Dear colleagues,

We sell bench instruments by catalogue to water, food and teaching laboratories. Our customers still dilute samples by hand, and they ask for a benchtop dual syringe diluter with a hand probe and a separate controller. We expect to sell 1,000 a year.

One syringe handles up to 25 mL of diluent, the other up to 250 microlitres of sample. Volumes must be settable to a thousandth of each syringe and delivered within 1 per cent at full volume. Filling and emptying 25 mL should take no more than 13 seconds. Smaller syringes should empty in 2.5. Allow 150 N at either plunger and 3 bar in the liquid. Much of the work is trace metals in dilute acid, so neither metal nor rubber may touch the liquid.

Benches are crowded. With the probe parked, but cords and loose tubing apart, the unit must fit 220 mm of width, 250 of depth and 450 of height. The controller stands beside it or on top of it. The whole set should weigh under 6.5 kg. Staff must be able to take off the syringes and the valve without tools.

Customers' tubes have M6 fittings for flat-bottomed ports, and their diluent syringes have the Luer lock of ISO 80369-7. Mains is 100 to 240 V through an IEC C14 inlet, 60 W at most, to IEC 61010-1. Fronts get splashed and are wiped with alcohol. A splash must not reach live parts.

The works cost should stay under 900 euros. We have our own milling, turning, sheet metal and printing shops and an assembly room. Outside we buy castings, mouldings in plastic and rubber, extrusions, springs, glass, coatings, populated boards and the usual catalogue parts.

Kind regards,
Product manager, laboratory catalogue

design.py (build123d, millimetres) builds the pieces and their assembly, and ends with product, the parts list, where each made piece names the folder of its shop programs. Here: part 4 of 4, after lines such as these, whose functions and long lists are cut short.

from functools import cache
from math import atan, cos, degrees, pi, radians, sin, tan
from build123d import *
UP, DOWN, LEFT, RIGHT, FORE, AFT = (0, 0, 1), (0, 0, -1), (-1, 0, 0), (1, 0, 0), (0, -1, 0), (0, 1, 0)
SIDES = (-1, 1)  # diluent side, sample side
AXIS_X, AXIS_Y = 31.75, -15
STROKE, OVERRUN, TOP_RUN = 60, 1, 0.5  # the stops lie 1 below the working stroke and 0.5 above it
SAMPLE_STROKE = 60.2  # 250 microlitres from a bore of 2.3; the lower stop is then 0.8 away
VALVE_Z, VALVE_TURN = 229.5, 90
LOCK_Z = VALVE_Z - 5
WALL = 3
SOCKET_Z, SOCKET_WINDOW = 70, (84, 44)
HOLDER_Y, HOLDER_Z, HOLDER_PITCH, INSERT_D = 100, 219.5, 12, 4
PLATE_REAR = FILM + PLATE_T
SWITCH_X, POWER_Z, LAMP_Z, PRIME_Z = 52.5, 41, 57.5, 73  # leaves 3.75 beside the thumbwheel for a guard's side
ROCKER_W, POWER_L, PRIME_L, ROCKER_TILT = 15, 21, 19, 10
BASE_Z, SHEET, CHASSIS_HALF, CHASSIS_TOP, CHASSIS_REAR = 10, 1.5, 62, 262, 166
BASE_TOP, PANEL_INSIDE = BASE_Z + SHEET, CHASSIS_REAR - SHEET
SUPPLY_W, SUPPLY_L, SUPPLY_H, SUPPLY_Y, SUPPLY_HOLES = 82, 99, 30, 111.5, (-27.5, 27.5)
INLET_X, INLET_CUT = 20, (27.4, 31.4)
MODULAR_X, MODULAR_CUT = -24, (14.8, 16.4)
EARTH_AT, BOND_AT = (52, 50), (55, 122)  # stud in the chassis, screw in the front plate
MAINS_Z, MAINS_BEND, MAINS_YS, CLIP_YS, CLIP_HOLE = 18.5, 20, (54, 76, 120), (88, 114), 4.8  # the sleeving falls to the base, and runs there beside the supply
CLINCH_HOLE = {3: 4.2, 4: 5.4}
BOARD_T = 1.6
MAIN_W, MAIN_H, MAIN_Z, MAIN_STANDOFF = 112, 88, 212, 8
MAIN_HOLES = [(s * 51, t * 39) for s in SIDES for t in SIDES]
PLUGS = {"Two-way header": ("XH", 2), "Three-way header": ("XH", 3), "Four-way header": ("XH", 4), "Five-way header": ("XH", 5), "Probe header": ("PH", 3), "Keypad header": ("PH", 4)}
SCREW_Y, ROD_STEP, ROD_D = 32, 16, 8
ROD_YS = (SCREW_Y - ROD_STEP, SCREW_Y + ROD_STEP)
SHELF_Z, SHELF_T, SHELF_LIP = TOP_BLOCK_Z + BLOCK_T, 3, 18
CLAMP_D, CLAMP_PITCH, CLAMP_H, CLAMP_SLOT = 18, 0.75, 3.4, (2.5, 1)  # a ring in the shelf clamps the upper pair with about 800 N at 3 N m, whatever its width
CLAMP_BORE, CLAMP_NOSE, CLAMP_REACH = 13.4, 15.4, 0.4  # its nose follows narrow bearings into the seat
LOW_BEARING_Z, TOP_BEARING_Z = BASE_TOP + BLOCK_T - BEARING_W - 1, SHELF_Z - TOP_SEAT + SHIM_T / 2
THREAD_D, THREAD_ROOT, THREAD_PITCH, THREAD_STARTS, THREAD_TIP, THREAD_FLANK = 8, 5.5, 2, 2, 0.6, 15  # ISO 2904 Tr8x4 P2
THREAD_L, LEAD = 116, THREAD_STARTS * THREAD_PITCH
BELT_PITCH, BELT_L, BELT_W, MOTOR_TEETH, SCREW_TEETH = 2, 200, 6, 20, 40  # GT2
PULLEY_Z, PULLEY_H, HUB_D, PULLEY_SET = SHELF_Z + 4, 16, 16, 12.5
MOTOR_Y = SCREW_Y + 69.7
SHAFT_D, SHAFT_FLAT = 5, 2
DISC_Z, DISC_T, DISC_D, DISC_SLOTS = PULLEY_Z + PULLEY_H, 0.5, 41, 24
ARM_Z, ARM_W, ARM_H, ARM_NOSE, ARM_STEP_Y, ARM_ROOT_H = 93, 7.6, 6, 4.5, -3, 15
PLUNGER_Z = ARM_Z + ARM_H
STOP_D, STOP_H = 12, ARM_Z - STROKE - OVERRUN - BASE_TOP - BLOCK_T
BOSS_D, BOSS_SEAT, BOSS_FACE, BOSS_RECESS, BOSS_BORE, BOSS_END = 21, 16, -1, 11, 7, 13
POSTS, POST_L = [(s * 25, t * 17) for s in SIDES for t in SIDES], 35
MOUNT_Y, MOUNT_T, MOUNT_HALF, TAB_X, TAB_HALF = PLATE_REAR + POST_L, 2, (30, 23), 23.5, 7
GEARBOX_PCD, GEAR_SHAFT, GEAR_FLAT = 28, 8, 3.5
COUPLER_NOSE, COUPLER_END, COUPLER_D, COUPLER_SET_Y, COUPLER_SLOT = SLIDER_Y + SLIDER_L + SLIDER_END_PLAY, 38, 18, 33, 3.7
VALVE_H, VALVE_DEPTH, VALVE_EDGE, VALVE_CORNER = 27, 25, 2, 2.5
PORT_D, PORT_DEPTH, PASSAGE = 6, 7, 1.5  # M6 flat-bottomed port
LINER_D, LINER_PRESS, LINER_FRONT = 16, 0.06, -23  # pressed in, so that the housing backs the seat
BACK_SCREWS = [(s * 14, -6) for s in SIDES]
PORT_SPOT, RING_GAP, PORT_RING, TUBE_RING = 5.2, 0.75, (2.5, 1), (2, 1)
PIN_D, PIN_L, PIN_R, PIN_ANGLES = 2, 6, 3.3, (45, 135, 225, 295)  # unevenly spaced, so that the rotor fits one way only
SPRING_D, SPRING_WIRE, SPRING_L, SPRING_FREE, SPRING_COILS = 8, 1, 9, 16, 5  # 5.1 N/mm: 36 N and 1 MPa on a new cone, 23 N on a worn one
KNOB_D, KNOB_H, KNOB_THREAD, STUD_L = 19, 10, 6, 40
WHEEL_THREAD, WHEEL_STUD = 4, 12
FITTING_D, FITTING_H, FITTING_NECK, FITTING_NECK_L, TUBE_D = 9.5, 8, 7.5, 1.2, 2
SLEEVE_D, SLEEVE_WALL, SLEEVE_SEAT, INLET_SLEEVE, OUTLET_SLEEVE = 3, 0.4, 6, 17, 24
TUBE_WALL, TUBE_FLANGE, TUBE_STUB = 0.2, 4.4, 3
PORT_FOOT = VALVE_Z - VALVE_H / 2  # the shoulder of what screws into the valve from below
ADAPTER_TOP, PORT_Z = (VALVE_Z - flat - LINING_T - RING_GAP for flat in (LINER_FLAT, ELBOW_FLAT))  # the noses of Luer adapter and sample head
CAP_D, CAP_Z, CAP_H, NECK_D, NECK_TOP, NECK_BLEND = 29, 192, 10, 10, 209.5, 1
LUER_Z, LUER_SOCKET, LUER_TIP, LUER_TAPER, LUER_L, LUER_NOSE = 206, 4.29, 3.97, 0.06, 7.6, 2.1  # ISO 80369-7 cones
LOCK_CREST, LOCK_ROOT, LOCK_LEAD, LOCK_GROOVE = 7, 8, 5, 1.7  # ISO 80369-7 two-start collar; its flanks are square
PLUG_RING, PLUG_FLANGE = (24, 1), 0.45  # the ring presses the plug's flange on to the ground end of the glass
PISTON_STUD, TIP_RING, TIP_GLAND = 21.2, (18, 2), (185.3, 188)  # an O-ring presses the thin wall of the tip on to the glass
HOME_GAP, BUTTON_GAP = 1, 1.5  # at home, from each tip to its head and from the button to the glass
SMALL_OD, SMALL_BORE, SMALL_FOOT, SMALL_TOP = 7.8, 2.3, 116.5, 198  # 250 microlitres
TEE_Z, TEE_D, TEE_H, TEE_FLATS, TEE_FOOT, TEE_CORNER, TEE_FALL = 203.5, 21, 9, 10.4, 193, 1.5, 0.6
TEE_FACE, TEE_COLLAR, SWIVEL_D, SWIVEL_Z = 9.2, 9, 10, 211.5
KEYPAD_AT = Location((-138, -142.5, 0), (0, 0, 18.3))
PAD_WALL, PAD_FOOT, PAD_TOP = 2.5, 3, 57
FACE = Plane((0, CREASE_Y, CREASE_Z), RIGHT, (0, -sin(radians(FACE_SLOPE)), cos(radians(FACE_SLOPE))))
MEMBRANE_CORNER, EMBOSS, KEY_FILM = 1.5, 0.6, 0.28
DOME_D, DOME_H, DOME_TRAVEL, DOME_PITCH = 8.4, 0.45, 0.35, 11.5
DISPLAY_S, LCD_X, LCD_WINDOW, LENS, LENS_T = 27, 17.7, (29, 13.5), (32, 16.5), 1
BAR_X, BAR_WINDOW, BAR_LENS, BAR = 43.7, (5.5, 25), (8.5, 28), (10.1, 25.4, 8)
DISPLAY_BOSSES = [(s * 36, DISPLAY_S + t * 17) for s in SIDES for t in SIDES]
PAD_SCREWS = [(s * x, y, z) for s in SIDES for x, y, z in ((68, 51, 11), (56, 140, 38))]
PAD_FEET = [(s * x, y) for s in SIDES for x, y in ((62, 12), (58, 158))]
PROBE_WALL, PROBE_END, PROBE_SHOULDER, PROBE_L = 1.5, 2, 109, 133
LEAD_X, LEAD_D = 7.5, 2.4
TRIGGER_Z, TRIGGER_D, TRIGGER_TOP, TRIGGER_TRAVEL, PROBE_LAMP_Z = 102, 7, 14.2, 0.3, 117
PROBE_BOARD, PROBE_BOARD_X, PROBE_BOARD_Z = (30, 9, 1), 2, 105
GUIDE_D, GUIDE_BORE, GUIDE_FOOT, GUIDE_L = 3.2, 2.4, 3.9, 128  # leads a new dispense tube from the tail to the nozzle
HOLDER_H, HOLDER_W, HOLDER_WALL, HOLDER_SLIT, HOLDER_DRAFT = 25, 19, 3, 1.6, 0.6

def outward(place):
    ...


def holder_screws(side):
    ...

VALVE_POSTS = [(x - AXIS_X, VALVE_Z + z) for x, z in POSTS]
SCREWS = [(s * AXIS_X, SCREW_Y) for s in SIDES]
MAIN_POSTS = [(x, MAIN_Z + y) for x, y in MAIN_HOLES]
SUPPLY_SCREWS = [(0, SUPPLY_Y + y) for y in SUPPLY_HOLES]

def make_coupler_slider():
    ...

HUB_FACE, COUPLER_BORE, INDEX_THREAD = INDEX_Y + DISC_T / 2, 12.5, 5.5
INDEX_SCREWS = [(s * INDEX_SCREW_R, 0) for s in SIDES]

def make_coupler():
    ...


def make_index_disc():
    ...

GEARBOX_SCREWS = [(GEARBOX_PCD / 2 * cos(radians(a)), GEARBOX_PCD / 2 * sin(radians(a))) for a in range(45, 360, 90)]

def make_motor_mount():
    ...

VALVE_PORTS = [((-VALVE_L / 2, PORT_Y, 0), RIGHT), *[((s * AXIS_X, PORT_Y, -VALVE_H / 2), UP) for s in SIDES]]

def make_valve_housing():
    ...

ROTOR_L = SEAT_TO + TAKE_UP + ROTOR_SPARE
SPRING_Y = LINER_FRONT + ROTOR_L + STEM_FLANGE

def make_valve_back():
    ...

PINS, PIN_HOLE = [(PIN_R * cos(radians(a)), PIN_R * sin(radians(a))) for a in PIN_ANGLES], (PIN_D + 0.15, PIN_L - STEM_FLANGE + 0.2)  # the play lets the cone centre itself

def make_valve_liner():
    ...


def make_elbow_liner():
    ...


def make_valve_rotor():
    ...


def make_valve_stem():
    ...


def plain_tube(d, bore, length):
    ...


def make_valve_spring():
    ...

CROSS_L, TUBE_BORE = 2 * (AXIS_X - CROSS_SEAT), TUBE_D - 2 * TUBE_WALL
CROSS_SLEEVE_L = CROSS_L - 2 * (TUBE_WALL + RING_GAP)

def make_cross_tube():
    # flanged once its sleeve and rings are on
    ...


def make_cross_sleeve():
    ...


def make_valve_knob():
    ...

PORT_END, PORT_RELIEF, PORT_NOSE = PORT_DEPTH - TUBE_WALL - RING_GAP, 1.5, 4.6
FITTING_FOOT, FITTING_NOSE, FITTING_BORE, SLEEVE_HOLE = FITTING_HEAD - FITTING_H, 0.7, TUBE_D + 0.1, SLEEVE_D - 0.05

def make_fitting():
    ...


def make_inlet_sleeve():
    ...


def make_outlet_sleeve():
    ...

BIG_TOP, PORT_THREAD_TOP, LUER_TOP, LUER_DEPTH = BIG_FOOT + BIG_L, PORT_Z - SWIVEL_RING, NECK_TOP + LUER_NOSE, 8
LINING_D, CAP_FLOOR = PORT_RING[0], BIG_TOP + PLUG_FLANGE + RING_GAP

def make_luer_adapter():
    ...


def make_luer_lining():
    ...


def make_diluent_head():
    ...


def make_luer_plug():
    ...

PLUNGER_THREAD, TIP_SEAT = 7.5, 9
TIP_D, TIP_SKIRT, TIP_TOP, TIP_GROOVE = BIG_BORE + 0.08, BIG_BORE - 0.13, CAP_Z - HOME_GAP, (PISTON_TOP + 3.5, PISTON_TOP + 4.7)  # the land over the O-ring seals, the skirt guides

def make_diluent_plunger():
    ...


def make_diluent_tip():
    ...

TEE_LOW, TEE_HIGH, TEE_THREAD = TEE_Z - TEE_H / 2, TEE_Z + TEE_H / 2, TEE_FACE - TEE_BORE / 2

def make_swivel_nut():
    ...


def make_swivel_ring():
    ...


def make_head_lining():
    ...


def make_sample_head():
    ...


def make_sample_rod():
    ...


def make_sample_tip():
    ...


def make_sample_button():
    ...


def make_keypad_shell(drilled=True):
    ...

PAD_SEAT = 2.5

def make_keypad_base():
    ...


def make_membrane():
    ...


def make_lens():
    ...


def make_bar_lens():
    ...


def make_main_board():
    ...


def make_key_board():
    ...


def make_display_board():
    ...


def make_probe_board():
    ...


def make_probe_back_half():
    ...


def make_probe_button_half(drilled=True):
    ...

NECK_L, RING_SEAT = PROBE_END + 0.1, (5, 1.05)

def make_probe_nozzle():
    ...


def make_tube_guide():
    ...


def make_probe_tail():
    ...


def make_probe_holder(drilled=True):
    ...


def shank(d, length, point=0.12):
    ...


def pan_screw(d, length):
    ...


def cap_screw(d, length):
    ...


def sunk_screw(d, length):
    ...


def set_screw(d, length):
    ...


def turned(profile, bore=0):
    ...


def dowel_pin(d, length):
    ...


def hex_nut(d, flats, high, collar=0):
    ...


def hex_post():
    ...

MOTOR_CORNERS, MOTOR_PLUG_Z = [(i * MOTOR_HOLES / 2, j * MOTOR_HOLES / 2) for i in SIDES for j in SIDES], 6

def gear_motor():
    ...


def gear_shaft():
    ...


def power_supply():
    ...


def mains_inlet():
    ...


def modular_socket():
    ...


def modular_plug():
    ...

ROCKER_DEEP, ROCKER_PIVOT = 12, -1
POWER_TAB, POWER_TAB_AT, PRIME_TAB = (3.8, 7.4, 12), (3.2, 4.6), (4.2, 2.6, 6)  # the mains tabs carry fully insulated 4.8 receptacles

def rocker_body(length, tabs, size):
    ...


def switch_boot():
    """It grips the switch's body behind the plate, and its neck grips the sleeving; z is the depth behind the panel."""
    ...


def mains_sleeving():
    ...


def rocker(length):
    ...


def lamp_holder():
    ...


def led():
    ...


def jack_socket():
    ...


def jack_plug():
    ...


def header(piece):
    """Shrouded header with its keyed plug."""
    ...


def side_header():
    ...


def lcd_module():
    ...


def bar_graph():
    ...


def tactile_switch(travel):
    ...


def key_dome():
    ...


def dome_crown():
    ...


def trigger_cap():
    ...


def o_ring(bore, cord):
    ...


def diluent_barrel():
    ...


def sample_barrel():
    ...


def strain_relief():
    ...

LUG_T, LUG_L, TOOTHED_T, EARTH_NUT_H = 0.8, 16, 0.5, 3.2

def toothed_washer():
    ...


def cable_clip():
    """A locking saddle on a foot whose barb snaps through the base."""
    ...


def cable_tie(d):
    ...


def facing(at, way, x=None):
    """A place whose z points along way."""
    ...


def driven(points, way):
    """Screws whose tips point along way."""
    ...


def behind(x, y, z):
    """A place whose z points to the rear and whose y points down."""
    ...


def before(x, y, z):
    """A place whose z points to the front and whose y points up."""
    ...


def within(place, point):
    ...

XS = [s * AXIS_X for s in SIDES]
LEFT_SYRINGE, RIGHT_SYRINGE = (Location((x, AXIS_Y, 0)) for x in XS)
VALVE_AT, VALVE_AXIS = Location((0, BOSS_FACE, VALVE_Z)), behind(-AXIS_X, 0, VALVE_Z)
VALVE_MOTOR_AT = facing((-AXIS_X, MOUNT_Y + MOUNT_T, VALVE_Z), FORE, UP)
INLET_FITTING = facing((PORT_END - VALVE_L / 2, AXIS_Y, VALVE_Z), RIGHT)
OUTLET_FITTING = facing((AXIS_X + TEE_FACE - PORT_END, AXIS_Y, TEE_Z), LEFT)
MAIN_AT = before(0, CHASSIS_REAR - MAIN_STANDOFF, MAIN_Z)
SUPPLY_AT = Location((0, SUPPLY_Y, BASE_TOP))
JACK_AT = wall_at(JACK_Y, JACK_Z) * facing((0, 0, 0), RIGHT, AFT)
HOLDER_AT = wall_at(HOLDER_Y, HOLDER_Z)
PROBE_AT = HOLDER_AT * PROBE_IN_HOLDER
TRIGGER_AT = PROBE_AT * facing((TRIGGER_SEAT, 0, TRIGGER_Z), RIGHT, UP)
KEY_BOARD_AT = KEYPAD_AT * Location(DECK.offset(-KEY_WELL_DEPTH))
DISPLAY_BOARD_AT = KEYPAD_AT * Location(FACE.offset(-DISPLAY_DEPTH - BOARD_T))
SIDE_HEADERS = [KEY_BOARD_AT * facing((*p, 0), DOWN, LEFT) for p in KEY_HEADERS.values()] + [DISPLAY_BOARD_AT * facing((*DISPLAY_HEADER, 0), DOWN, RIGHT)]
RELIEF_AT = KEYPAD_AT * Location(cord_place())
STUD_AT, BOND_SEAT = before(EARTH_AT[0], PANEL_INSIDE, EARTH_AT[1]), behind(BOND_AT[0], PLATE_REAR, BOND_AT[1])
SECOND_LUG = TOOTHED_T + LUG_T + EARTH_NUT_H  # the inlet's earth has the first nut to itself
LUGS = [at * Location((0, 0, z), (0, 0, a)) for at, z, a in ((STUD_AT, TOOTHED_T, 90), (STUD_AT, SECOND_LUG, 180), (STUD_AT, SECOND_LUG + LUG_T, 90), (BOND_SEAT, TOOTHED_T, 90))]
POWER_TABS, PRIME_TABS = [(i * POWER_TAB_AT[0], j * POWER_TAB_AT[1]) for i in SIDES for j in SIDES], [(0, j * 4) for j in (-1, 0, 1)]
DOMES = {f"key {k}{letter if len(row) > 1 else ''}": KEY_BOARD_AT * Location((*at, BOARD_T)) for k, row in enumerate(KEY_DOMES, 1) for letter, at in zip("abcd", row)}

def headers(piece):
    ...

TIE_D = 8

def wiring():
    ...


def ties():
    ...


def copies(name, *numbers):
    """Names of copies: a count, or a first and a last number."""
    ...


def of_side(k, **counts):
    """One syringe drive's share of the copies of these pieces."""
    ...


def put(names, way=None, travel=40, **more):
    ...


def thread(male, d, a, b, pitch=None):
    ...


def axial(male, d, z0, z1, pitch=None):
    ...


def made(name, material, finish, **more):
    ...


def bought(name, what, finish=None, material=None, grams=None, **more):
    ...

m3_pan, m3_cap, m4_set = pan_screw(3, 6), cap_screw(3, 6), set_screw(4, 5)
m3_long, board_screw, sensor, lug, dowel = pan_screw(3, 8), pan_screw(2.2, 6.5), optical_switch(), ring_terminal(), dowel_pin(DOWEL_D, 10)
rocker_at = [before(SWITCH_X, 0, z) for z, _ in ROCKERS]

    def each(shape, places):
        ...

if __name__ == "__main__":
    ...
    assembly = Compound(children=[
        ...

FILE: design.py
        *each(hex_post(), [behind(x, PLATE_REAR, z) for x, z in VALVE_POSTS]),  # Post
        VALVE_AXIS * make_motor_mount(),  # Motor mount-1
        *each(m3_cap, driven([(x, MOUNT_Y + MOUNT_T, z) for x, z in VALVE_POSTS], FORE)),  # Mount screw
        VALVE_MOTOR_AT * gear_motor(),  # Valve motor-1
        VALVE_MOTOR_AT * gear_shaft(),  # Valve motor shaft-1
        *each(m3_cap, [VALVE_AXIS * p for p in driven([(*p, MOUNT_Y) for p in GEARBOX_SCREWS], UP)]),  # Gearbox screw
        VALVE_AXIS * make_coupler(),  # Coupler-1
        VALVE_AXIS * make_coupler_slider(),  # Coupler slider-1
        facing((-AXIS_X, COUPLER_SET_Y, VALVE_Z + GEAR_FLAT + 5), UP) * set_screw(3, 5),  # Coupler screw-1
        VALVE_AXIS * Location((0, 0, HUB_FACE - DISC_T)) * make_index_disc(),  # Index disc-1
        *each(cap_screw(2.5, 5), [VALVE_AXIS * p for p in driven([(*p, HUB_FACE - DISC_T) for p in INDEX_SCREWS], UP)]),  # Index screw

        VALVE_AT * make_valve_housing(),  # Valve housing-1
        VALVE_AT * make_valve_back(),  # Valve back-1
        *each(sunk_screw(3, 8), [VALVE_AT * p for p in driven([(x, -0.1, z) for x, z in BACK_SCREWS], FORE)]),  # Back screw
        behind(-AXIS_X, LINER_FRONT, VALVE_Z) * make_valve_liner(),  # Valve liner-1
        behind(AXIS_X, LINER_FRONT, VALVE_Z) * make_elbow_liner(),  # Elbow liner-1
        facing((-CROSS_L / 2, AXIS_Y, VALVE_Z), RIGHT) * make_cross_tube(),  # Cross tube-1
        facing((-CROSS_SLEEVE_L / 2, AXIS_Y, VALVE_Z), RIGHT) * make_cross_sleeve(),  # Cross sleeve-1
        *each(o_ring(*TUBE_RING), [facing((s * (CROSS_SLEEVE_L + RING_GAP) / 2, AXIS_Y, VALVE_Z), RIGHT) for s in SIDES]),  # Cross ring
        *each(o_ring(*PORT_RING), [Location((x, AXIS_Y, nose + RING_GAP / 2)) for x, nose in zip(XS, (ADAPTER_TOP, PORT_Z))]),  # Port ring
        behind(-AXIS_X, LINER_FRONT, VALVE_Z) * make_valve_rotor(),  # Valve rotor-1
        behind(-AXIS_X, LINER_FRONT + ROTOR_L, VALVE_Z) * make_valve_stem(),  # Valve stem-1
        *each(dowel_pin(PIN_D, PIN_L), [behind(-AXIS_X, SPRING_Y - PIN_L, VALVE_Z) * Location((*p, 0)) for p in PINS]),  # Rotor pin
        behind(-AXIS_X, SPRING_Y, VALVE_Z) * make_valve_spring(),  # Valve spring-1
        before(0, BOSS_FACE - VALVE_DEPTH, LOCK_Z) * make_valve_knob(),  # Valve knob-1
        before(0, BOSS_FACE - VALVE_DEPTH - KNOB_THREAD, LOCK_Z) * turned([*shank(4, STUD_L), (4, 0)]),  # Valve stud-1
        *each(make_fitting(), (INLET_FITTING, OUTLET_FITTING)),  # Fitting
        *each(turned([(TUBE_D, -TUBE_STUB), (TUBE_D, RING_GAP), (TUBE_FLANGE, RING_GAP), (TUBE_FLANGE, RING_GAP + TUBE_WALL)], TUBE_BORE), (INLET_FITTING, OUTLET_FITTING)),  # Tube end
        *each(o_ring(*TUBE_RING), [p * Location((0, 0, RING_GAP / 2)) for p in (INLET_FITTING, OUTLET_FITTING)]),  # Fitting ring
        INLET_FITTING * Location((0, 0, FITTING_FOOT + SLEEVE_SEAT - INLET_SLEEVE)) * make_inlet_sleeve(),  # Inlet sleeve-1
        OUTLET_FITTING * Location((0, 0, FITTING_FOOT + SLEEVE_SEAT - OUTLET_SLEEVE)) * make_outlet_sleeve(),  # Outlet sleeve-1

        LEFT_SYRINGE * make_luer_adapter(),  # Luer adapter-1
        LEFT_SYRINGE * make_luer_lining(),  # Luer lining-1
        LEFT_SYRINGE * make_diluent_head(),  # Diluent head-1
        LEFT_SYRINGE * make_luer_plug(),  # Luer plug-1
        LEFT_SYRINGE * Location((0, 0, CAP_FLOOR - RING_GAP / 2)) * o_ring(*PLUG_RING),  # Plug ring-1
        LEFT_SYRINGE * diluent_barrel(),  # Diluent barrel-1
        LEFT_SYRINGE * make_diluent_plunger(),  # Diluent plunger-1
        LEFT_SYRINGE * make_diluent_tip(),  # Diluent tip-1
        LEFT_SYRINGE * Location((0, 0, sum(TIP_GLAND) / 2)) * o_ring(*TIP_RING),  # Tip ring-1
        RIGHT_SYRINGE * make_sample_head(),  # Sample head-1
        RIGHT_SYRINGE * make_swivel_nut(),  # Swivel nut-1
        RIGHT_SYRINGE * make_swivel_ring(),  # Swivel ring-1
        RIGHT_SYRINGE * make_head_lining(),  # Head lining-1
        RIGHT_SYRINGE * sample_barrel(),  # Sample barrel-1
        RIGHT_SYRINGE * make_sample_rod(),  # Sample rod-1
        RIGHT_SYRINGE * make_sample_tip(),  # Sample tip-1
        RIGHT_SYRINGE * make_sample_button(),  # Sample button-1

        rocker_at[0] * rocker_body(POWER_L, POWER_TABS, POWER_TAB),  # Power switch-1
        rocker_at[0] * Location((0, 0, ROCKER_PIVOT), (-ROCKER_TILT, 0, 0)) * rocker(POWER_L),  # Power rocker-1
        behind(SWITCH_X, 0, POWER_Z) * switch_boot(),  # Switch boot-1
        Location() * mains_sleeving(),  # Mains sleeving-1
        rocker_at[1] * rocker_body(PRIME_L, PRIME_TABS, PRIME_TAB),  # Prime switch-1
        rocker_at[1] * Location((0, 0, ROCKER_PIVOT)) * rocker(PRIME_L),  # Prime rocker-1
        before(SWITCH_X, 0, LAMP_Z) * lamp_holder(),  # Lamp holder-1
        before(SWITCH_X, 2.5, LAMP_Z) * led(),  # Lamp-1
        JACK_AT * jack_socket(),  # Probe socket-1
        JACK_AT * plain_tube(8, 6, 1.8),  # Socket nut-1
        JACK_AT * jack_plug(),  # Probe plug-1
        SUPPLY_AT * power_supply(),  # Power supply-1
        *each(m3_pan, driven([(*p, BASE_Z) for p in SUPPLY_SCREWS], UP)),  # Supply screw
        facing((INLET_X, CHASSIS_REAR, SOCKET_Z), AFT, LEFT) * mains_inlet(),  # Mains inlet-1
        facing((MODULAR_X, CHASSIS_REAR, SOCKET_Z), AFT, LEFT) * modular_socket(),  # Keypad socket-1
        facing((MODULAR_X, CHASSIS_REAR, SOCKET_Z), AFT, LEFT) * modular_plug(),  # Keypad plug-1
        before(EARTH_AT[0], CHASSIS_REAR, EARTH_AT[1]) * turned([(4, 0), (4, 11.5), (3.1, 12)]),  # Earth stud-1
        *each(lug, LUGS),  # Earth lug
        *each(toothed_washer(), (STUD_AT, BOND_SEAT)),  # Earth washer
        *each(hex_nut(4, 7, EARTH_NUT_H), [STUD_AT * Location((0, 0, z)) for z in (TOOTHED_T + LUG_T, SECOND_LUG + 2 * LUG_T)]),  # Earth nut
        BOND_SEAT * Location((0, 0, TOOTHED_T + LUG_T)) * pan_screw(4, 6),  # Earth screw-1
        *each(cable_clip(), [Location((SWITCH_X, y, BASE_TOP)) for y in CLIP_YS]),  # Cable clip
        *each(plain_tube(CLINCH_HOLE[3], 3, MAIN_STANDOFF), [before(x, CHASSIS_REAR, z) for x, z in MAIN_POSTS]),  # Standoff
        MAIN_AT * make_main_board(),  # Main board-1
        *each(m3_cap, [MAIN_AT * Location((*p, BOARD_T)) for p in MAIN_HOLES]),  # Main board screw
        *each(header("Two-way header"), headers("Two-way header")),  # Two-way header
        *each(header("Three-way header"), headers("Three-way header")),  # Three-way header
        *each(header("Four-way header"), headers("Four-way header")),  # Four-way header
        *each(header("Five-way header"), headers("Five-way header")),  # Five-way header
        *each(header("Probe header"), headers("Probe header")),  # Probe header
        *each(header("Keypad header"), headers("Keypad header")),  # Keypad header

        PROBE_AT * make_probe_holder(),  # Probe holder-1
        *each(m3_pan, [p * facing((HOLDER_WALL, 0, 0), RIGHT) for p in holder_screws(1)]),  # Holder screw
        *each(m3_pan, [p * facing((0, 0, 0), RIGHT) for p in holder_screws(-1)]),  # Blanking screw
        *each(turned([(INSERT_D, -WALL), (INSERT_D, 0)], 3), [p * facing((0, 0, 0), RIGHT) for s in SIDES for p in holder_screws(s)]),  # Holder insert
        PROBE_AT * make_probe_back_half(),  # Probe back half-1
        PROBE_AT * make_probe_button_half(),  # Probe button half-1
        PROBE_AT * Location((0, 0, PROBE_L)) * make_probe_nozzle(),  # Probe nozzle-1
        PROBE_AT * make_probe_tail(),  # Probe tail-1
        PROBE_AT * Location((0, 0, GUIDE_FOOT)) * make_tube_guide(),  # Tube guide-1
        PROBE_AT * Location((0, 0, NECK_L + 1.05)) * o_ring(2, 1.5),  # Tube ring-1
        PROBE_AT * Location((LEAD_X, 0, PROBE_END + 3)) * plain_tube(3.6, LEAD_D - 0.2, 3),  # Lead stop-1
        PROBE_AT * facing((PROBE_BOARD_X, 0, PROBE_BOARD_Z), RIGHT, UP) * make_probe_board(),  # Probe board-1
        TRIGGER_AT * tactile_switch(TRIGGER_TRAVEL),  # Trigger switch-1
        TRIGGER_AT * trigger_cap(),  # Trigger cap-1
        *each(cable_tie(TIE_D), ties()),  # Cable tie

        KEYPAD_AT * make_keypad_shell(),  # Keypad shell-1
        KEYPAD_AT * make_keypad_base(),  # Keypad base-1
        KEYPAD_AT * make_membrane(),  # Membrane-1
        *each(make_lens(), [KEYPAD_AT * Location(FACE) * Location((s * LCD_X, DISPLAY_S, -KEY_FILM - LENS_T)) for s in SIDES]),  # Lens
        *each(make_bar_lens(), [KEYPAD_AT * Location(FACE) * Location((s * BAR_X, DISPLAY_S, -KEY_FILM - LENS_T)) for s in SIDES]),  # Bar lens
        KEY_BOARD_AT * make_key_board(),  # Key board-1
        *each(key_dome(), DOMES.values()),  # Key dome
        *each(dome_crown(), DOMES.values()),  # Dome crown
        DISPLAY_BOARD_AT * make_display_board(),  # Display board-1
        *each(board_screw, [DISPLAY_BOARD_AT * facing((*p, 0), DOWN) for p in DISPLAY_BOSSES]),  # Board screw
        *each(lcd_module(), [DISPLAY_BOARD_AT * Location((s * LCD_X, DISPLAY_S, BOARD_T)) for s in SIDES]),  # Display
        *each(bar_graph(), [DISPLAY_BOARD_AT * Location((s * BAR_X, DISPLAY_S, BOARD_T)) for s in SIDES]),  # Size lamps
        *each(side_header(), SIDE_HEADERS),  # Side header
        RELIEF_AT * strain_relief(),  # Strain relief-1
        *each(pan_screw(2.9, 9.5), [KEYPAD_AT * p for p in driven([(x, y, z - PAD_SEAT) for x, y, z in PAD_SCREWS], UP)]),  # Keypad screw
        *each(turned([(6.7, -PAD_FOOT), (8, 0)]), [KEYPAD_AT * Location((*p, PAD_FOOT)) for p in PAD_FEET]),  # Keypad foot
    ])

    CASE, BLACK, STEEL, WHITE, BLUE = "#d9d9d2 plastic", "black anodised", "stainless steel", "#f2f2f4 plastic", "#2f5c8c plastic"
    ALLOY, ZINC_SHEET, STAINLESS, WETTED = "aluminium 6061-T6", "galvanised steel DX51D", "stainless steel 303", "stainless steel 316"
    STEPPER = "stepper motor NEMA 17, 48 long, 1.8 deg, 0.45 N m, 2 A, 2 mH"
    GEARED = "stepper motor NEMA 17, 0.26 N m, 1 A, with 5:1 planetary gearbox"
    POWER, PRIME, TRIGGER = "rocker switch 2-pole 250 V 6 A", "rocker switch on-off-on, momentary", "tactile switch 6 x 6 with round cap"
    PORT_MALE = lambda foot, top: axial(True, PORT_D, foot + PORT_RELIEF, top)
    SET_THREAD = [thread(False, 3, (HUB_D / 2, 0, PULLEY_SET), (SHAFT_D / 2, 0, PULLEY_SET))]
    DECK_UP, FACE_UP = KEY_BOARD_AT.z_axis.direction, DISPLAY_BOARD_AT.z_axis.direction
    PROBE_BACK, PROBE_UP, WALL_OUT, JACK_OUT = -outward(PROBE_AT), PROBE_AT.z_axis.direction, outward(HOLDER_AT), JACK_AT.z_axis.direction
    LEFT_OUT = outward(holder_screws(-1)[0])
    DRIVES = list(zip((1, 2), ("diluent", "sample"), XS))
    PLUNGERS = {1: ["Diluent plunger-1", "Diluent tip-1", "Tip ring-1"], 2: ["Sample button-1", "Sample rod-1", "Sample tip-1"]}
    HEADER_COPIES = [c for piece in PLUGS for c in copies(piece, len(headers(piece)))]
    KEYS = {name: [f"Key dome-{k}", f"Dome crown-{k}"] for k, name in enumerate(DOMES, 1)}
    LENSES = copies("Lens", 2) + copies("Bar lens", 2)
    ring = lambda *numbers: [f"{name} ring-{n}" for n in numbers for name in ("Inner", "Outer")]

    product = {
        "name": "Dual syringe diluter with controller",
        "yearly": 1000,
        "pieces": dict([
            made("Front plate", ALLOY, "aluminium"),
            made("Overlay", "PC", BLUE),
            made("Bezel", "ABS V0", CASE),
            made("Rear cover", "ABS V0", CASE),
            made("Chassis", ZINC_SHEET, "zinc steel"),
            made("Shelf", ZINC_SHEET, "zinc steel", threads=[thread(False, CLAMP_D, (*p, SHELF_Z), (*p, SHELF_Z + SHELF_T), CLAMP_PITCH) for p in SCREWS]),
            made("Bottom block", ALLOY, "aluminium"),
            made("Top block", ALLOY, "aluminium"),
            made("Guide rod", "hardened shaft steel", "steel"),
            made("Lead screw", STAINLESS, STEEL),
            made("Clamp ring", STAINLESS, STEEL, threads=[axial(True, CLAMP_D, CLAMP_REACH, CLAMP_H, CLAMP_PITCH)]),
            made("Spacer", STAINLESS, STEEL),
            made("Encoder disc", "stainless steel 304", STEEL),
            made("Encoder bracket", ZINC_SHEET, "zinc steel"),
            made("Carriage", ALLOY, BLACK),
            made("Flag", ZINC_SHEET, "zinc steel"),
            made("Thumbwheel", STAINLESS, "blackened steel", threads=[axial(True, WHEEL_THREAD, 4, WHEEL_STUD)]),
            made("Valve boss", ALLOY, BLACK),
            made("Motor mount", ZINC_SHEET, "zinc steel"),
            made("Coupler", STAINLESS, STEEL),
            made("Coupler slider", "phosphor bronze", "bronze"),
            made("Index disc", "stainless steel 304", STEEL),
            made("Valve housing", ALLOY, BLACK, threads=[thread(False, PORT_D, at, tuple(Vector(at) + Vector(way) * 5.5)) for at, way in VALVE_PORTS]),
            made("Valve back", ALLOY, BLACK),
            made("Valve liner", "PTFE", WHITE),
            made("Elbow liner", "PTFE", WHITE),
            made("Cross tube", "PTFE", WHITE, set=True),
            made("Cross sleeve", "stainless steel 304", STEEL),
            made("Valve rotor", "PTFE", WHITE),
            made("Valve stem", STAINLESS, STEEL),
            made("Valve spring", "stainless steel 304", STEEL),
            made("Valve knob", ALLOY, BLACK),
            made("Fitting", "acetal (POM)", WHITE, threads=[PORT_MALE(-PORT_END, -FITTING_NOSE)]),
            made("Inlet sleeve", "stainless steel 304", STEEL),
            made("Outlet sleeve", "stainless steel 304", STEEL),
            made("Luer adapter", WETTED, STEEL, threads=[PORT_MALE(PORT_FOOT, PORT_THREAD_TOP)]),
            made("Luer lining", "PTFE", WHITE, set=True),
            made("Diluent head", STAINLESS, STEEL),
            made("Luer plug", "PTFE", WHITE),
            made("Diluent plunger", ALLOY, BLACK, threads=[axial(False, WHEEL_THREAD, PLUNGER_Z, PLUNGER_Z + PLUNGER_THREAD)]),
            made("Diluent tip", "PTFE", WHITE, set=True),
            made("Sample head", WETTED, STEEL, threads=[thread(False, PORT_D, (TEE_FACE, 0, TEE_Z), (TEE_FACE - TEE_THREAD, 0, TEE_Z))]),
            made("Swivel nut", STAINLESS, STEEL, threads=[PORT_MALE(PORT_FOOT, PORT_THREAD_TOP)]),
            made("Swivel ring", WETTED, STEEL),
            made("Head lining", "PTFE", WHITE, set=True),
            made("Sample rod", WETTED, STEEL),
            made("Sample tip", "PTFE", WHITE, set=True),
            made("Sample button", ALLOY, "aluminium", threads=[axial(False, WHEEL_THREAD, PLUNGER_Z, PLUNGER_Z + PLUNGER_THREAD)]),
            made("Main board", "FR4", "green plastic"),
            made("Key board", "FR4", "green plastic"),
            made("Display board", "FR4", "green plastic"),
            made("Probe board", "FR4", "green plastic"),
            made("Probe holder", "ABS", CASE),
            made("Probe back half", "ABS", CASE),
            made("Probe button half", "ABS", CASE),
            made("Probe nozzle", "ABS", CASE),
            made("Probe tail", "ABS", CASE),
            made("Tube guide", "PTFE", WHITE),
            made("Keypad shell", "ABS", CASE),
            made("Keypad base", "ABS", CASE),
            made("Membrane", "PET", BLUE),
            *[made(name, "acrylic", "clear") for name in ("Lens", "Bar lens")],
            *[bought(name, size) for size, names in {
                "ISO4762 M4x50": ["Block screw"], "ISO2338 3x10": ["Block dowel"],
                "ISO7045 M3x6": ["Tie screw", "Home screw", "Supply screw", "Blanking screw", "Holder screw"], "ISO7045 M3x8": ["Shelf screw", "Cover screw", "Sensor screw"],
                "ISO7045 M4x6": ["Earth screw"], "ISO7045 M4x10": ["Base screw"], "ISO7045 M4x8": ["Foot screw"], "ISO7045 M2.5x5": ["Flag screw"],
                "ISO4762 M3x6": ["Motor screw", "Mount screw", "Gearbox screw", "Main board screw"], "ISO4762 M3x5": ["Bracket screw"], "ISO4762 M2.5x10": ["Nut screw"], "ISO4762 M2.5x5": ["Index screw"],
                "ISO4026 M4x5": ["Rod screw"], "ISO4026 M3x5": ["Pulley screw", "Coupler screw"],
                "TAPPING 2.9x9.5": ["Keypad screw"], "TAPPING 2.2x6.5": ["Bezel screw", "Board screw"],
                "ISO7040 M5": ["Lock nut"], "ISO4032 M4": ["Earth nut"], "ISO4032 M3": ["Sensor nut"], "INSERT M3x3": ["Holder insert"], "CLINCH M3": ["Cover nut"], "CLINCH M4": ["Foot nut"],
                "STANDOFF M3x8": ["Standoff"], "STUD M4x12": ["Earth stud"], "BEARING 625": ["Inner ring", "Outer ring"], "ORING 2x1.5": ["Tube ring"], "FOOT 8x3": ["Keypad foot"]}.items() for name in names],
            bought("Back screw", "ISO10642 M3x8", STEEL, "stainless steel 304"),
            bought("Valve stud", "ROD M4x40", STEEL, "stainless steel 304"),
            bought("Rotor pin", f"ISO2338 {PIN_D}x{PIN_L}", STEEL, "stainless steel 304"),
            *[bought(name, f"ORING {bore:g}x{cord:g}", "black rubber", "rubber FKM")
              for name, (bore, cord) in (("Port ring", PORT_RING), ("Cross ring", TUBE_RING), ("Fitting ring", TUBE_RING), ("Plug ring", PLUG_RING), ("Tip ring", TIP_RING))],
            bought("Lamp", "LED 3", "green plastic"),
            bought("Foot", "rubber foot 16 x 10 for an M4 screw", "black rubber", "rubber", 2),
            bought("Grommet", "oval rubber grommet 42 x 15", "black rubber", "rubber", 1),
            *[bought(name, f"timing pulley GT2, {teeth} teeth, 5 mm bore", "aluminium", "aluminium", grams, threads=SET_THREAD)
              for name, teeth, grams in (("Screw pulley", SCREW_TEETH, 15), ("Motor pulley", MOTOR_TEETH, 6))],
            bought("Belt", f"timing belt GT2, {BELT_L} x {BELT_W}", "black rubber", "rubber", 2),
            bought("Stepper", STEPPER, "#3a3a3e paint", "steel", 300, threads=[thread(False, 3, (*p, 0), (*p, -5)) for p in MOTOR_CORNERS]),
            bought("Stepper rotor", STEPPER, "steel", "steel", 90),
            bought("Valve motor", GEARED, "#3a3a3e paint", "steel", 400, threads=[thread(False, 3, (*p, 0), (*p, -6)) for p in GEARBOX_SCREWS]),
            bought("Valve motor shaft", GEARED, "steel", "steel", 30),
            bought("Optical switch", "slotted optical switch 5 V with 3-way plug", "black plastic", "PC", 2),
            bought("Bush", "sintered bronze bush 8 x 11 x 12", "bronze", "sintered bronze", 3.5),
            bought("Stop collar", f"nylon spacer 12 x 8 x {STOP_H:g}, push fit", WHITE, "PA6", 0.6),
            bought("Bearing shim", "shim ring DIN 988 10 x 16 x 0.1", "steel", "steel", 0.1),
            bought("Tube end", "PTFE tube 2 x 1.6, flanged end", "#e8ecf0 plastic", "PTFE"),  # one piece with its tube
            bought("Lead stop", "brass crimp ring 3.6 x 2.2 x 3", "brass", "brass", 0.2),
            bought("Earth washer", "toothed lock washer DIN 6797 A, M4", "zinc steel", "steel", 0.1),
            bought("Lead nut", "anti-backlash flange nut Tr8x4 P2, acetal with PTFE, spring-loaded", "black plastic", "acetal (POM)", 5),
            bought("Post", "hexagon spacer M3 x 35, male-female", "brass", "brass", 7, threads=[axial(True, 3, 0, -5.5), axial(False, 3, POST_L, POST_L - 8)]),
            bought("Diluent barrel", "graduated precision-bore borosilicate tube 27.1 x 23.03 x 85, bore within 0.01", "clear", "glass", 30),
            bought("Sample barrel", "graduated precision-bore borosilicate tube 7.8 x 2.3 x 81.5, bore within 0.005", "clear", "glass", 8),
            bought("Power switch", POWER, "black plastic", "PA6", 4),
            bought("Power rocker", POWER, "black plastic", "PA6", 1),
            bought("Switch boot", "insulating boot for a 13 x 19 rocker switch, silicone rubber", "black rubber", "silicone", 2.5),
            bought("Mains sleeving", "insulating sleeving 10 x 8.4, soft PVC", "black plastic", "PVC", 2.7),
            bought("Prime switch", PRIME, "black plastic", "PA6", 4),
            bought("Prime rocker", PRIME, "black plastic", "PA6", 1),
            bought("Lamp holder", "snap-in holder for a 3 mm LED", "black plastic", "PA6", 0.3),
            bought("Probe socket", "jack socket 3.5 mm, 3-pole, panel", "black plastic", "PA6", 2, threads=[axial(True, 6, -WALL, 2, 0.5)]),
            bought("Socket nut", "knurled ring nut M6x0.5", "nickel", "brass", 0.3, threads=[axial(False, 6, 0, 1.8, 0.5)]),
            bought("Probe plug", "angled jack plug 3.5 mm, 3-pole", "black plastic", "PVC", 3),
            bought("Power supply", "enclosed power supply 100-240 V to 24 V 2.2 A 53 W", "aluminium", "aluminium", 230, threads=[thread(False, 3, (0, y, 0), (0, y, 5.5)) for y in SUPPLY_HOLES]),
            bought("Mains inlet", "mains inlet IEC C14 with two fuses 5 x 20 T2A, snap-in", "black plastic", "PA6", 22),
            bought("Keypad socket", "modular jack socket RJ11 (6P4C), snap-in connector", "grey plastic", "PC", 4),
            bought("Keypad plug", "modular jack plug RJ11 (6P4C), crimped connector", "#e6dcaa plastic", "PC", 1),
            bought("Earth lug", "crimp ring terminal M4", "tin", "copper", 0.8),
            bought("Cable clip", "push-mount locking cable clip for a 10 mm bundle", WHITE, "PA6", 0.8),

            *[bought(piece, f"JST {series} header with plug, {n}-way, {3 if series == 'XH' else 2} A", WHITE, "PA6", 0.3 * n) for piece, (series, n) in PLUGS.items()],
            bought("Side header", "JST PH side-entry header with plug, 4-way", WHITE, "PA6", 0.8),
            bought("Trigger switch", TRIGGER, "black plastic", "PA6", 0.3),
            *[bought(name, f"four-leg snap dome switch {DOME_D:g} x {DOME_H:g}, 2.2 N, on vented adhesive tape", STEEL, "stainless steel 304") for name in ("Key dome", "Dome crown")],
            bought("Trigger cap", TRIGGER, "black plastic", "ABS", 0.2),
            bought("Cable tie", "cable tie 2.5 x 100", "black plastic", "PA6", 0.2),
            bought("Display", "LCD module, 4 digits, I2C with an address pin, 5 V", "#aeb08e plastic", "ABS", 5),
            bought("Size lamps", "LED bar graph, 10 green segments", "#4f8f62 plastic", "PC", 3),
            bought("Strain relief", "snap-in strain relief bushing for a 3.5 mm cord", "#e6dcaa plastic", "rubber", 0.6),
        ]),
        "bodies": {
            "frame": ["Front plate-1"],
            **{f"{name} carriage": of_side(k, Carriage=1, Bush=4, Lead_nut=1, Nut_screw=2, Flag=1, Flag_screw=2, Thumbwheel=1) + PLUNGERS[k] for k, name, _ in DRIVES},
            **{f"{name} screw": of_side(k, Lead_screw=1, Inner_ring=3, Spacer=1, Screw_pulley=1, Pulley_screw=1, Encoder_disc=1, Lock_nut=1) for k, name, _ in DRIVES},
            **{f"{name} rotor": of_side(k, Stepper_rotor=1, Motor_pulley=1) + [f"Pulley screw-{k + 2}"] for k, name, _ in DRIVES},
            "valve": ["Valve motor shaft-1", "Coupler-1", "Coupler slider-1", "Coupler screw-1", "Index disc-1", *copies("Index screw", 2), "Valve stem-1", *copies("Rotor pin", len(PINS)), "Valve rotor-1"],
            "power rocker": ["Power rocker-1"], "prime rocker": ["Prime rocker-1"], "trigger": ["Trigger cap-1"],
            **{name: [crown] for name, (_, crown) in KEYS.items()},
        },
        "joins": [
            ["Overlay-1", "Front plate-1", "glue"],
            *[[c, "Front plate-1", "press"] for c in copies("Block dowel", 4) + copies("Valve boss", 2)],
            *[[c, "Front plate-1", "snap"] for c in ("Power switch-1", "Prime switch-1", "Lamp holder-1")],
            ["Lamp-1", "Lamp holder-1", "press"], ["Switch boot-1", "Power switch-1", "press"], ["Mains sleeving-1", "Switch boot-1", "press"],
            *[[c, "Chassis-1", "press"] for c in copies("Cover nut", 4) + copies("Foot nut", 4) + copies("Standoff", 4) + ["Earth stud-1"]],
            *[[c, "Chassis-1", "snap"] for c in ("Mains inlet-1", "Keypad socket-1", *copies("Cable clip", 2))],
            ["Keypad plug-1", "Keypad socket-1", "snap"], *[[c, "Mains sleeving-1", "clamp"] for c in copies("Cable clip", 2)],
            ["Probe plug-1", "Probe socket-1", "press"],  # the socket's contact springs hold it
            # thread locker on the clamp rings, and on the screws of what turns or travels
            *[[c, "Shelf-1", "glue"] for c in copies("Clamp ring", 2)],
            *[[f"Pulley screw-{k + more}", f"{name} pulley-{k}", "glue"] for name, more in (("Screw", 0), ("Motor", 2)) for k in (1, 2)],
            *[[c, "Coupler-1", "glue"] for c in ("Coupler screw-1", *copies("Index screw", 2))],
            *[[c, f"Carriage-{k}", "glue"] for k in (1, 2) for c in of_side(k, Nut_screw=2, Flag_screw=2)],
            *[[c, "Main board-1", "solder"] for c in HEADER_COPIES],
            *[[c, f"Carriage-{k}", "press"] for k in (1, 2) for c in of_side(k, Bush=4)],
            *[[f"Inner ring-{3 * k - 2}", f"Lead screw-{k}", "press"] for k in (1, 2)],
            *[[f"Stop collar-{k + more}", f"Guide rod-{2 * k}", "press"] for k in (1, 2) for more in (0, 2)],
            *[[c, "Valve stem-1", "press"] for c in copies("Rotor pin", len(PINS))], ["Valve stud-1", "Valve knob-1", "glue"],
            ["Inlet sleeve-1", "Fitting-1", "press"], ["Outlet sleeve-1", "Fitting-2", "press"],  # on knurled ends
            ["Luer adapter-1", "Valve housing-1", "glue"],  # thread locker, so that it stays when a syringe is unscrewed
            *[[c, "Valve housing-1", "press"] for c in ("Valve liner-1", "Elbow liner-1")],
            ["Luer lining-1", "Luer adapter-1", "press"], ["Head lining-1", "Sample head-1", "press"],
            ["Luer plug-1", "Luer lining-1", "press"],  # the cones wedge
            ["Diluent barrel-1", "Diluent head-1", "glue"], ["Diluent tip-1", "Diluent plunger-1", "crimp"],
            ["Swivel ring-1", "Sample head-1", "weld"],  # by laser
            ["Sample barrel-1", "Sample head-1", "glue"], ["Sample rod-1", "Sample button-1", "glue"], ["Sample tip-1", "Sample rod-1", "crimp"],
            ["Probe button half-1", "Probe back half-1", "weld"],
            ["Trigger switch-1", "Probe board-1", "solder"],
            ["Tube guide-1", "Probe nozzle-1", "press"], *[[c, "Rear cover-1", "press"] for c in copies("Holder insert", 4)],
            ["Probe button half-1", "Probe holder-1", "rests"],  # it stands on the seat, behind the lips, and its taper wedges lightly in the serration
            *[[c, "Membrane-1", "glue"] for c in ("Keypad shell-1", "Key board-1", *LENSES)],
            *[[c, "Key board-1", "glue"] for c in ("Keypad shell-1", *copies("Key dome", len(KEYS)))],  # transfer adhesive, and the domes' tape
            *[[c, "Keypad base-1", "glue"] for c in copies("Keypad foot", 4)],
            *[[c, "Key board-1", "solder"] for c in copies("Side header", 2)],
            *[[c, "Display board-1", "solder"] for c in ("Side header-3", *copies("Display", 2), *copies("Size lamps", 2))],
            ["Strain relief-1", "Keypad shell-1", "snap"],
        ],
        "joints": [
            {"name": "valve", "type": "hinge", "on": "frame", "moves": "valve", "at": (-AXIS_X, AXIS_Y, VALVE_Z), "axis": AFT, "range": [0, VALVE_TURN]},
            *[{"name": name, "type": "slide", "on": "frame", "moves": f"{name} carriage", "at": (x, ROD_YS[0], ARM_Z), "axis": UP, "range": [-STROKE - OVERRUN, TOP_RUN]} for _, name, x in DRIVES],
            *[{"name": f"{name} {part}", "type": "hinge", "on": "frame", "moves": f"{name} {part}", "at": (x, y, TOP_BEARING_Z), "axis": UP}
              for _, name, x in DRIVES for part, y in (("screw", SCREW_Y), ("rotor", MOTOR_Y))],
            *[{"name": f"{name} rocker", "type": "hinge", "on": "frame", "moves": f"{name} rocker", "at": (SWITCH_X, -ROCKER_PIVOT, z), "axis": RIGHT, "range": span,
               "holds_by": [f"{name.title()} switch-1", f"{name.title()} rocker-1"]}
              for name, z, span in (("power", POWER_Z, [0, 2 * ROCKER_TILT]), ("prime", PRIME_Z, [-ROCKER_TILT, ROCKER_TILT]))],
            {"name": "trigger", "type": "slide", "on": "frame", "moves": "trigger", "at": TRIGGER_AT.position, "axis": TRIGGER_AT.z_axis.direction, "range": [-TRIGGER_TRAVEL, 0],
             "holds_by": ["Trigger switch-1", "Trigger cap-1"]},
            *[{"name": name, "type": "slide", "on": "frame", "moves": name, "at": at.position, "axis": DECK_UP, "range": [-DOME_TRAVEL, 0], "holds_by": KEYS[name]} for name, at in DOMES.items()],
        ],
        # The flag in its optical switch is the zero. Beyond it a nylon collar stops the carriage while both tips are still free of their heads.
        "stops": [{"joint": name, "at": at, "between": [f"Carriage-{k}", f"Stop collar-{k + more}"]} for k, name, _ in DRIVES for at, more in ((-STROKE - OVERRUN, 0), (TOP_RUN, 2))],
        "couples": [
            *[{"follows": f"{name} screw", "drive": name, "ratio": -360 / LEAD, "between": [f"Lead screw-{k}", f"Lead nut-{k}"], "starts": THREAD_STARTS} for k, name, _ in DRIVES],
            *[{"follows": f"{name} rotor", "drive": f"{name} screw", "between": [f"Motor pulley-{k}", f"Screw pulley-{k}"], "belt": f"Belt-{k}"} for k, name, _ in DRIVES],
        ],
        "springs": [{"copy": "Valve spring-1", "from": ["valve", (-AXIS_X, SPRING_Y, VALVE_Z)], "to": ["frame", (-AXIS_X, SPRING_Y + SPRING_L, VALVE_Z)]}],
        # The valve's stepper gives 0.26 N m into its 5:1 gearbox, and so 1.17 N m at the valve at 90 per cent; 180 degrees a second is 150 rpm.
        # Syringes to 10 mL run at 30 mm/s; the 25 mL one takes 4 s a stroke to dispense and 6 s to fill.
        "drives": [
            {"joint": "valve", "by": ["Valve motor-1", "Valve motor shaft-1"], "rated": 0.5, "peak": 1, "speed": 180},
            *[{"joint": name, "by": [f"Stepper-{k}", f"Stepper rotor-{k}"], "rated": 150, "peak": 300, "speed": 30} for k, name, _ in DRIVES],
        ],
        "tools": [{"on": "Diluent tip-1", "at": (-AXIS_X, AXIS_Y, TIP_TOP), "payload_kg": 0.025}, {"on": "Sample tip-1", "at": (AXIS_X, AXIS_Y, SMALL_TOP - HOME_GAP), "payload_kg": 0.001}],
        # Mains, 100 to 240 V, 80 VA: fused inlet, both poles through the power rocker, supply. Earth: inlet to stud, and from there to supply and front plate.
        # All four cores of the rocker run in one clipped sleeving to the rear, where inlet and terminals lie, 60 or more behind the carriages.
        # 24 V, 2.2 A from the supply to the main board: a chopper driver each for the two syringe steppers (1.2 A; 0.5 A for homing and small syringes) and the valve stepper (1 A), on four cores each.
        # 5 V, 0.5 A from the main board's converter: processor, five optical switches (three cores each), lamp and prime rocker (one five-way plug), probe and keypad.
        # The keypad takes 5 V and a serial link (a resonator clocks each end) by the coiled cord, and passes 5 V and I2C to its display board. No brake and no fan.
        # The power rocker cuts all drives; the run/stop key halts them.
        "cables": wiring(),
        "order": [
            *[{"group": f"{name} carriage", "steps": [
                put(f"Carriage-{k}"), put(copies("Bush", 4 * k - 3, 4 * k - 2), DOWN), put(copies("Bush", 4 * k - 1, 4 * k), UP), put(f"Lead nut-{k}", DOWN), put(of_side(k, Nut_screw=2), DOWN)]} for k, name, _ in DRIVES],
            {"group": "shelf", "steps": [
                put("Shelf-1"), put(copies("Grommet", 2), UP), put(copies("Optical switch", 3, 4), DOWN), put(copies("Home screw", 4), DOWN),
                *[put([f"Stepper-{k}", f"Stepper rotor-{k}"], DOWN) for k in (1, 2)], put(copies("Motor screw", 8), UP)]},
            *[{"group": f"{name} encoder", "steps": [
                put(f"Encoder bracket-{k}"), put(f"Optical switch-{k}", FORE), put(of_side(k, Sensor_screw=2), FORE), put(of_side(k, Sensor_nut=2), AFT)]} for k, name, _ in DRIVES],
            {"group": "syringe drives", "steps": [
                put("Bottom block-1"), put(ring(1), UP), put(ring(4), UP), put(copies("Guide rod", 4), UP), put(["Rod screw-1", "Rod screw-3"], FORE), put(["Rod screw-2", "Rod screw-4"], AFT),
                put(copies("Stop collar", 2), UP, 140), put(["@diluent carriage"], UP, 80), put(["@sample carriage"], UP, 80), put(copies("Stop collar", 3, 4), UP),
                *[put(f"Lead screw-{k}", UP, 130, lead=LEAD, at=(x, SCREW_Y, ARM_Z)) for k, _, x in DRIVES],
                put("Top block-1", UP, 50), put(copies("Flag", 2), AFT), put(copies("Flag screw", 4), AFT)]},
            {"group": "coupler", "steps": [put("Coupler-1"), put("Index disc-1", FORE), put(copies("Index screw", 2), FORE)]},
            {"group": "valve drive", "steps": [
                put("Motor mount-1"), put("Optical switch-5", LEFT), put(copies("Sensor screw", 5, 6), LEFT), put(copies("Sensor nut", 5, 6), RIGHT), put(["Valve motor-1", "Valve motor shaft-1"], AFT),
                put(copies("Gearbox screw", 4), FORE), put(["@coupler"], FORE), put("Coupler screw-1", UP)]},
            {"group": "main board", "steps": [put("Main board-1"), put(HEADER_COPIES, FORE)]},
            {"group": "mains harness", "steps": [put("Mains sleeving-1"), put("Cable clip-1", AFT), put("Cable clip-2", AFT)]},
            {"group": "chassis", "steps": [
                put("Chassis-1"), put(copies("Cover nut", 4), FORE), put(copies("Foot nut", 4), UP), put(copies("Standoff", 4) + ["Earth stud-1"], AFT),
                put(copies("Foot", 4), DOWN), put(copies("Foot screw", 4), DOWN), put("Power supply-1", UP), put(copies("Supply screw", 2), DOWN),
                *[put(f"Earth {c}", FORE) for c in ("washer-1", "lug-1", "nut-1", "lug-2", "lug-3", "nut-2")], put(["@mains harness"], UP, 20), put(["Mains inlet-1", "Keypad socket-1"], AFT),
                put(["@main board"], FORE), put(copies("Main board screw", 4), FORE)]},
            {"group": "cover", "steps": [
                put("Rear cover-1"), put(copies("Holder insert", 2), LEFT_OUT), put(copies("Blanking screw", 2), LEFT_OUT),
                put(copies("Holder insert", 3, 4), WALL_OUT), put("Probe holder-1", WALL_OUT), put(copies("Holder screw", 2), WALL_OUT, 50)]},
            {"group": "cross tube", "steps": [put("Cross sleeve-1"), put("Cross ring-1", LEFT), put("Cross ring-2", RIGHT), put("Cross tube-1", RIGHT, 60)]},
            {"group": "liners", "steps": [put("Valve liner-1"), put(["@cross tube"], RIGHT), put("Elbow liner-1", RIGHT)]},
            {"group": "Luer adapter", "steps": [put("Luer adapter-1"), put("Port ring-1", UP), put("Luer lining-1", DOWN)]},
            {"group": "stem", "steps": [put("Valve stem-1"), put(copies("Rotor pin", len(PINS)), FORE)]},
            {"group": "diluent plunger", "steps": [put("Diluent plunger-1"), put("Tip ring-1", UP), put("Diluent tip-1", UP)]},
            {"group": "plug", "steps": [put("Luer plug-1"), put("Plug ring-1", UP)]},
            {"group": "diluent syringe", "steps": [put("Diluent barrel-1"), put(["@plug"], UP), put("Diluent head-1", UP), put(["@diluent plunger"], DOWN, 90)]},
            {"group": "sample plunger", "steps": [put("Sample rod-1"), put("Sample tip-1", UP), put("Sample button-1", DOWN)]},
            {"group": "sample syringe", "steps": [
                put("Sample head-1"), put("Swivel nut-1", UP), put("Swivel ring-1", UP), put("Port ring-2", UP), put("Head lining-1", DOWN), put("Sample barrel-1", DOWN), put(["@sample plunger"], DOWN, 90)]},
            {"group": "inlet fitting", "steps": [put("Fitting-1"), put("Inlet sleeve-1", LEFT), put("Fitting ring-1", RIGHT), put("Tube end-1", RIGHT)]},
            {"group": "outlet fitting", "steps": [put("Fitting-2"), put("Outlet sleeve-1", RIGHT), put("Fitting ring-2", LEFT), put("Tube end-2", LEFT)]},
            {"group": "valve", "steps": [
                put("Valve housing-1"), put(["@liners"], AFT), put("Valve rotor-1", AFT), put(["@stem"], AFT), put("Valve spring-1", AFT), put("Valve back-1", AFT),
                put(copies("Back screw", 2), AFT), put(["@Luer adapter"], DOWN), put(["@diluent syringe"], DOWN, 10, lead=LOCK_LEAD, at=(-AXIS_X, AXIS_Y, LUER_Z)), put(["@sample syringe"], DOWN),
                put(["@inlet fitting"], LEFT), put(["@outlet fitting"], RIGHT)]},
            {"group": "valve screw", "steps": [put("Valve knob-1"), put("Valve stud-1", AFT)]},
            {"group": "probe board", "steps": [put("Probe board-1"), put(["Trigger switch-1", "Trigger cap-1"], TRIGGER_AT.z_axis.direction)]},
            {"group": "probe tail", "steps": [put("Probe tail-1"), put("Tube ring-1", PROBE_UP)]},
            {"group": "probe nozzle", "steps": [put("Probe nozzle-1"), put("Tube guide-1", -PROBE_UP)]},
            {"group": "probe", "steps": [
                put("Probe button half-1"), put("Lead stop-1", PROBE_BACK), put(["@probe board"], PROBE_BACK), put(["@probe nozzle"], PROBE_BACK), put(["@probe tail"], PROBE_BACK), put("Probe back half-1", PROBE_BACK)]},
            {"group": "key board", "steps": [put("Key board-1"), put(copies("Side header", 2), -DECK_UP), *[put(dome, DECK_UP) for dome in KEYS.values()]]},
            {"group": "display board", "steps": [put("Display board-1"), put("Side header-3", -FACE_UP), put(copies("Display", 2) + copies("Size lamps", 2), FACE_UP)]},
            {"group": "membrane", "steps": [put("Membrane-1"), put(LENSES, -FACE_UP)]},
            {"group": "keypad", "steps": [
                put("Keypad shell-1"), put(["@key board"], DECK_UP), put(["@membrane"], FACE_UP), put(["@display board"], -FACE_UP, 70), put(copies("Board screw", 4), -FACE_UP),
                put("Strain relief-1", RELIEF_AT.z_axis.direction),
                put("Keypad base-1", DOWN, 50), put(copies("Keypad screw", 4), DOWN, 50), put(copies("Keypad foot", 4), DOWN)]},
            put("Front plate-1"), put(copies("Block dowel", 4), AFT), *[put(f"Earth {c}", AFT) for c in ("washer-2", "lug-4", "screw-1")],
            put(["@syringe drives"], AFT), put(copies("Block screw", 6), AFT, 60),
            *[put(ring(n), UP, 50) for n in (2, 5)], put(copies("Bearing shim", 2), UP, 50), *[put(ring(n), UP, 50) for n in (3, 6)],
            put(["@shelf"], UP, 90), put(copies("Shelf screw", 4), UP), put(copies("Clamp ring", 2), UP), put(copies("Spacer", 2), UP), put(copies("Screw pulley", 2) + copies("Motor pulley", 2), UP),
            put(copies("Encoder disc", 2), UP), put(copies("Lock nut", 2), UP), put(copies("Pulley screw", 4), RIGHT, 10),
            *[put([f"@{name} encoder"], path=[(0, 7, 0), (0, 0, 40)]) for _, name, _ in DRIVES], put(copies("Bracket screw", 4), UP),
            put(copies("Belt", 2), in_place="threaded"),  # dropped over disc and pulleys, then tensioned by sliding the motor
            put("Overlay-1", FORE), put(copies("Valve boss", 2), FORE),
            put(copies("Post", 4), AFT), put("Coupler slider-1", AFT), put(["@valve drive"], AFT, 50), put(copies("Mount screw", 4), AFT, 80),
            put(["Power switch-1", "Power rocker-1"], FORE), put(["Prime switch-1", "Prime rocker-1"], FORE), put("Lamp holder-1", FORE), put("Lamp-1", AFT, 15),
            put("Switch boot-1", AFT), put("Bezel-1", FORE, 90), put(copies("Bezel screw", 4), AFT),
            put("Probe socket-1", -JACK_OUT, 20), put("Socket nut-1", JACK_OUT),
            put(["@chassis"], AFT, 170), put(copies("Base screw", 2), DOWN), put(copies("Tie screw", 2), AFT), put(["@cover"], AFT, 130), put(copies("Cover screw", 4), AFT),
            put(["@valve"], FORE), put(["@valve screw"], FORE), put(copies("Thumbwheel", 2), DOWN, 20),
            put(["@probe"], PROBE_UP, 45), put("Probe plug-1", JACK_OUT), put(copies("Cable tie", 4), in_place="tied"), put(["@keypad"], UP), put("Keypad plug-1", AFT),
        ],
        "show": [
            {"move": {"trigger": -TRIGGER_TRAVEL, "valve": VALVE_TURN}, "seconds": 0.5},
            {"move": {"trigger": 0, "diluent": -STROKE, "sample": -SAMPLE_STROKE * 0.75}, "seconds": 2.2},
            {"move": {"trigger": -TRIGGER_TRAVEL, "valve": 0}, "seconds": 0.5},
            {"move": {"trigger": 0, "diluent": -STROKE / 3, "sample": 0}, "seconds": 1.8},
            {"move": {"diluent": 0}, "seconds": 1},
        ],
        "beside": ["Keypad shell-1"],
        "spec": {
            "grams": 5800,
            "volts": 230, "watts": 60,
            "mates": [["Valve housing-1", "M6"]],
            "loads": [{"joint": name, "newtons": 150} for _, name, _ in DRIVES],
            "flows": [
                {"of": "water", "bar": 3, "in": within(INLET_FITTING, (0, 0, 1.6)), "out": (-AXIS_X, AXIS_Y, CAP_Z + 2), "open": {"valve": VALVE_TURN}, "shut": {"valve": 0}, "bore": 1},
                {"of": "water", "bar": 3, "in": (-AXIS_X, AXIS_Y, CAP_Z + 2), "out": within(OUTLET_FITTING, (0, 0, 1.6)), "open": {"valve": 0}, "shut": {"valve": VALVE_TURN}, "bore": 1},
            ],
        },
    }
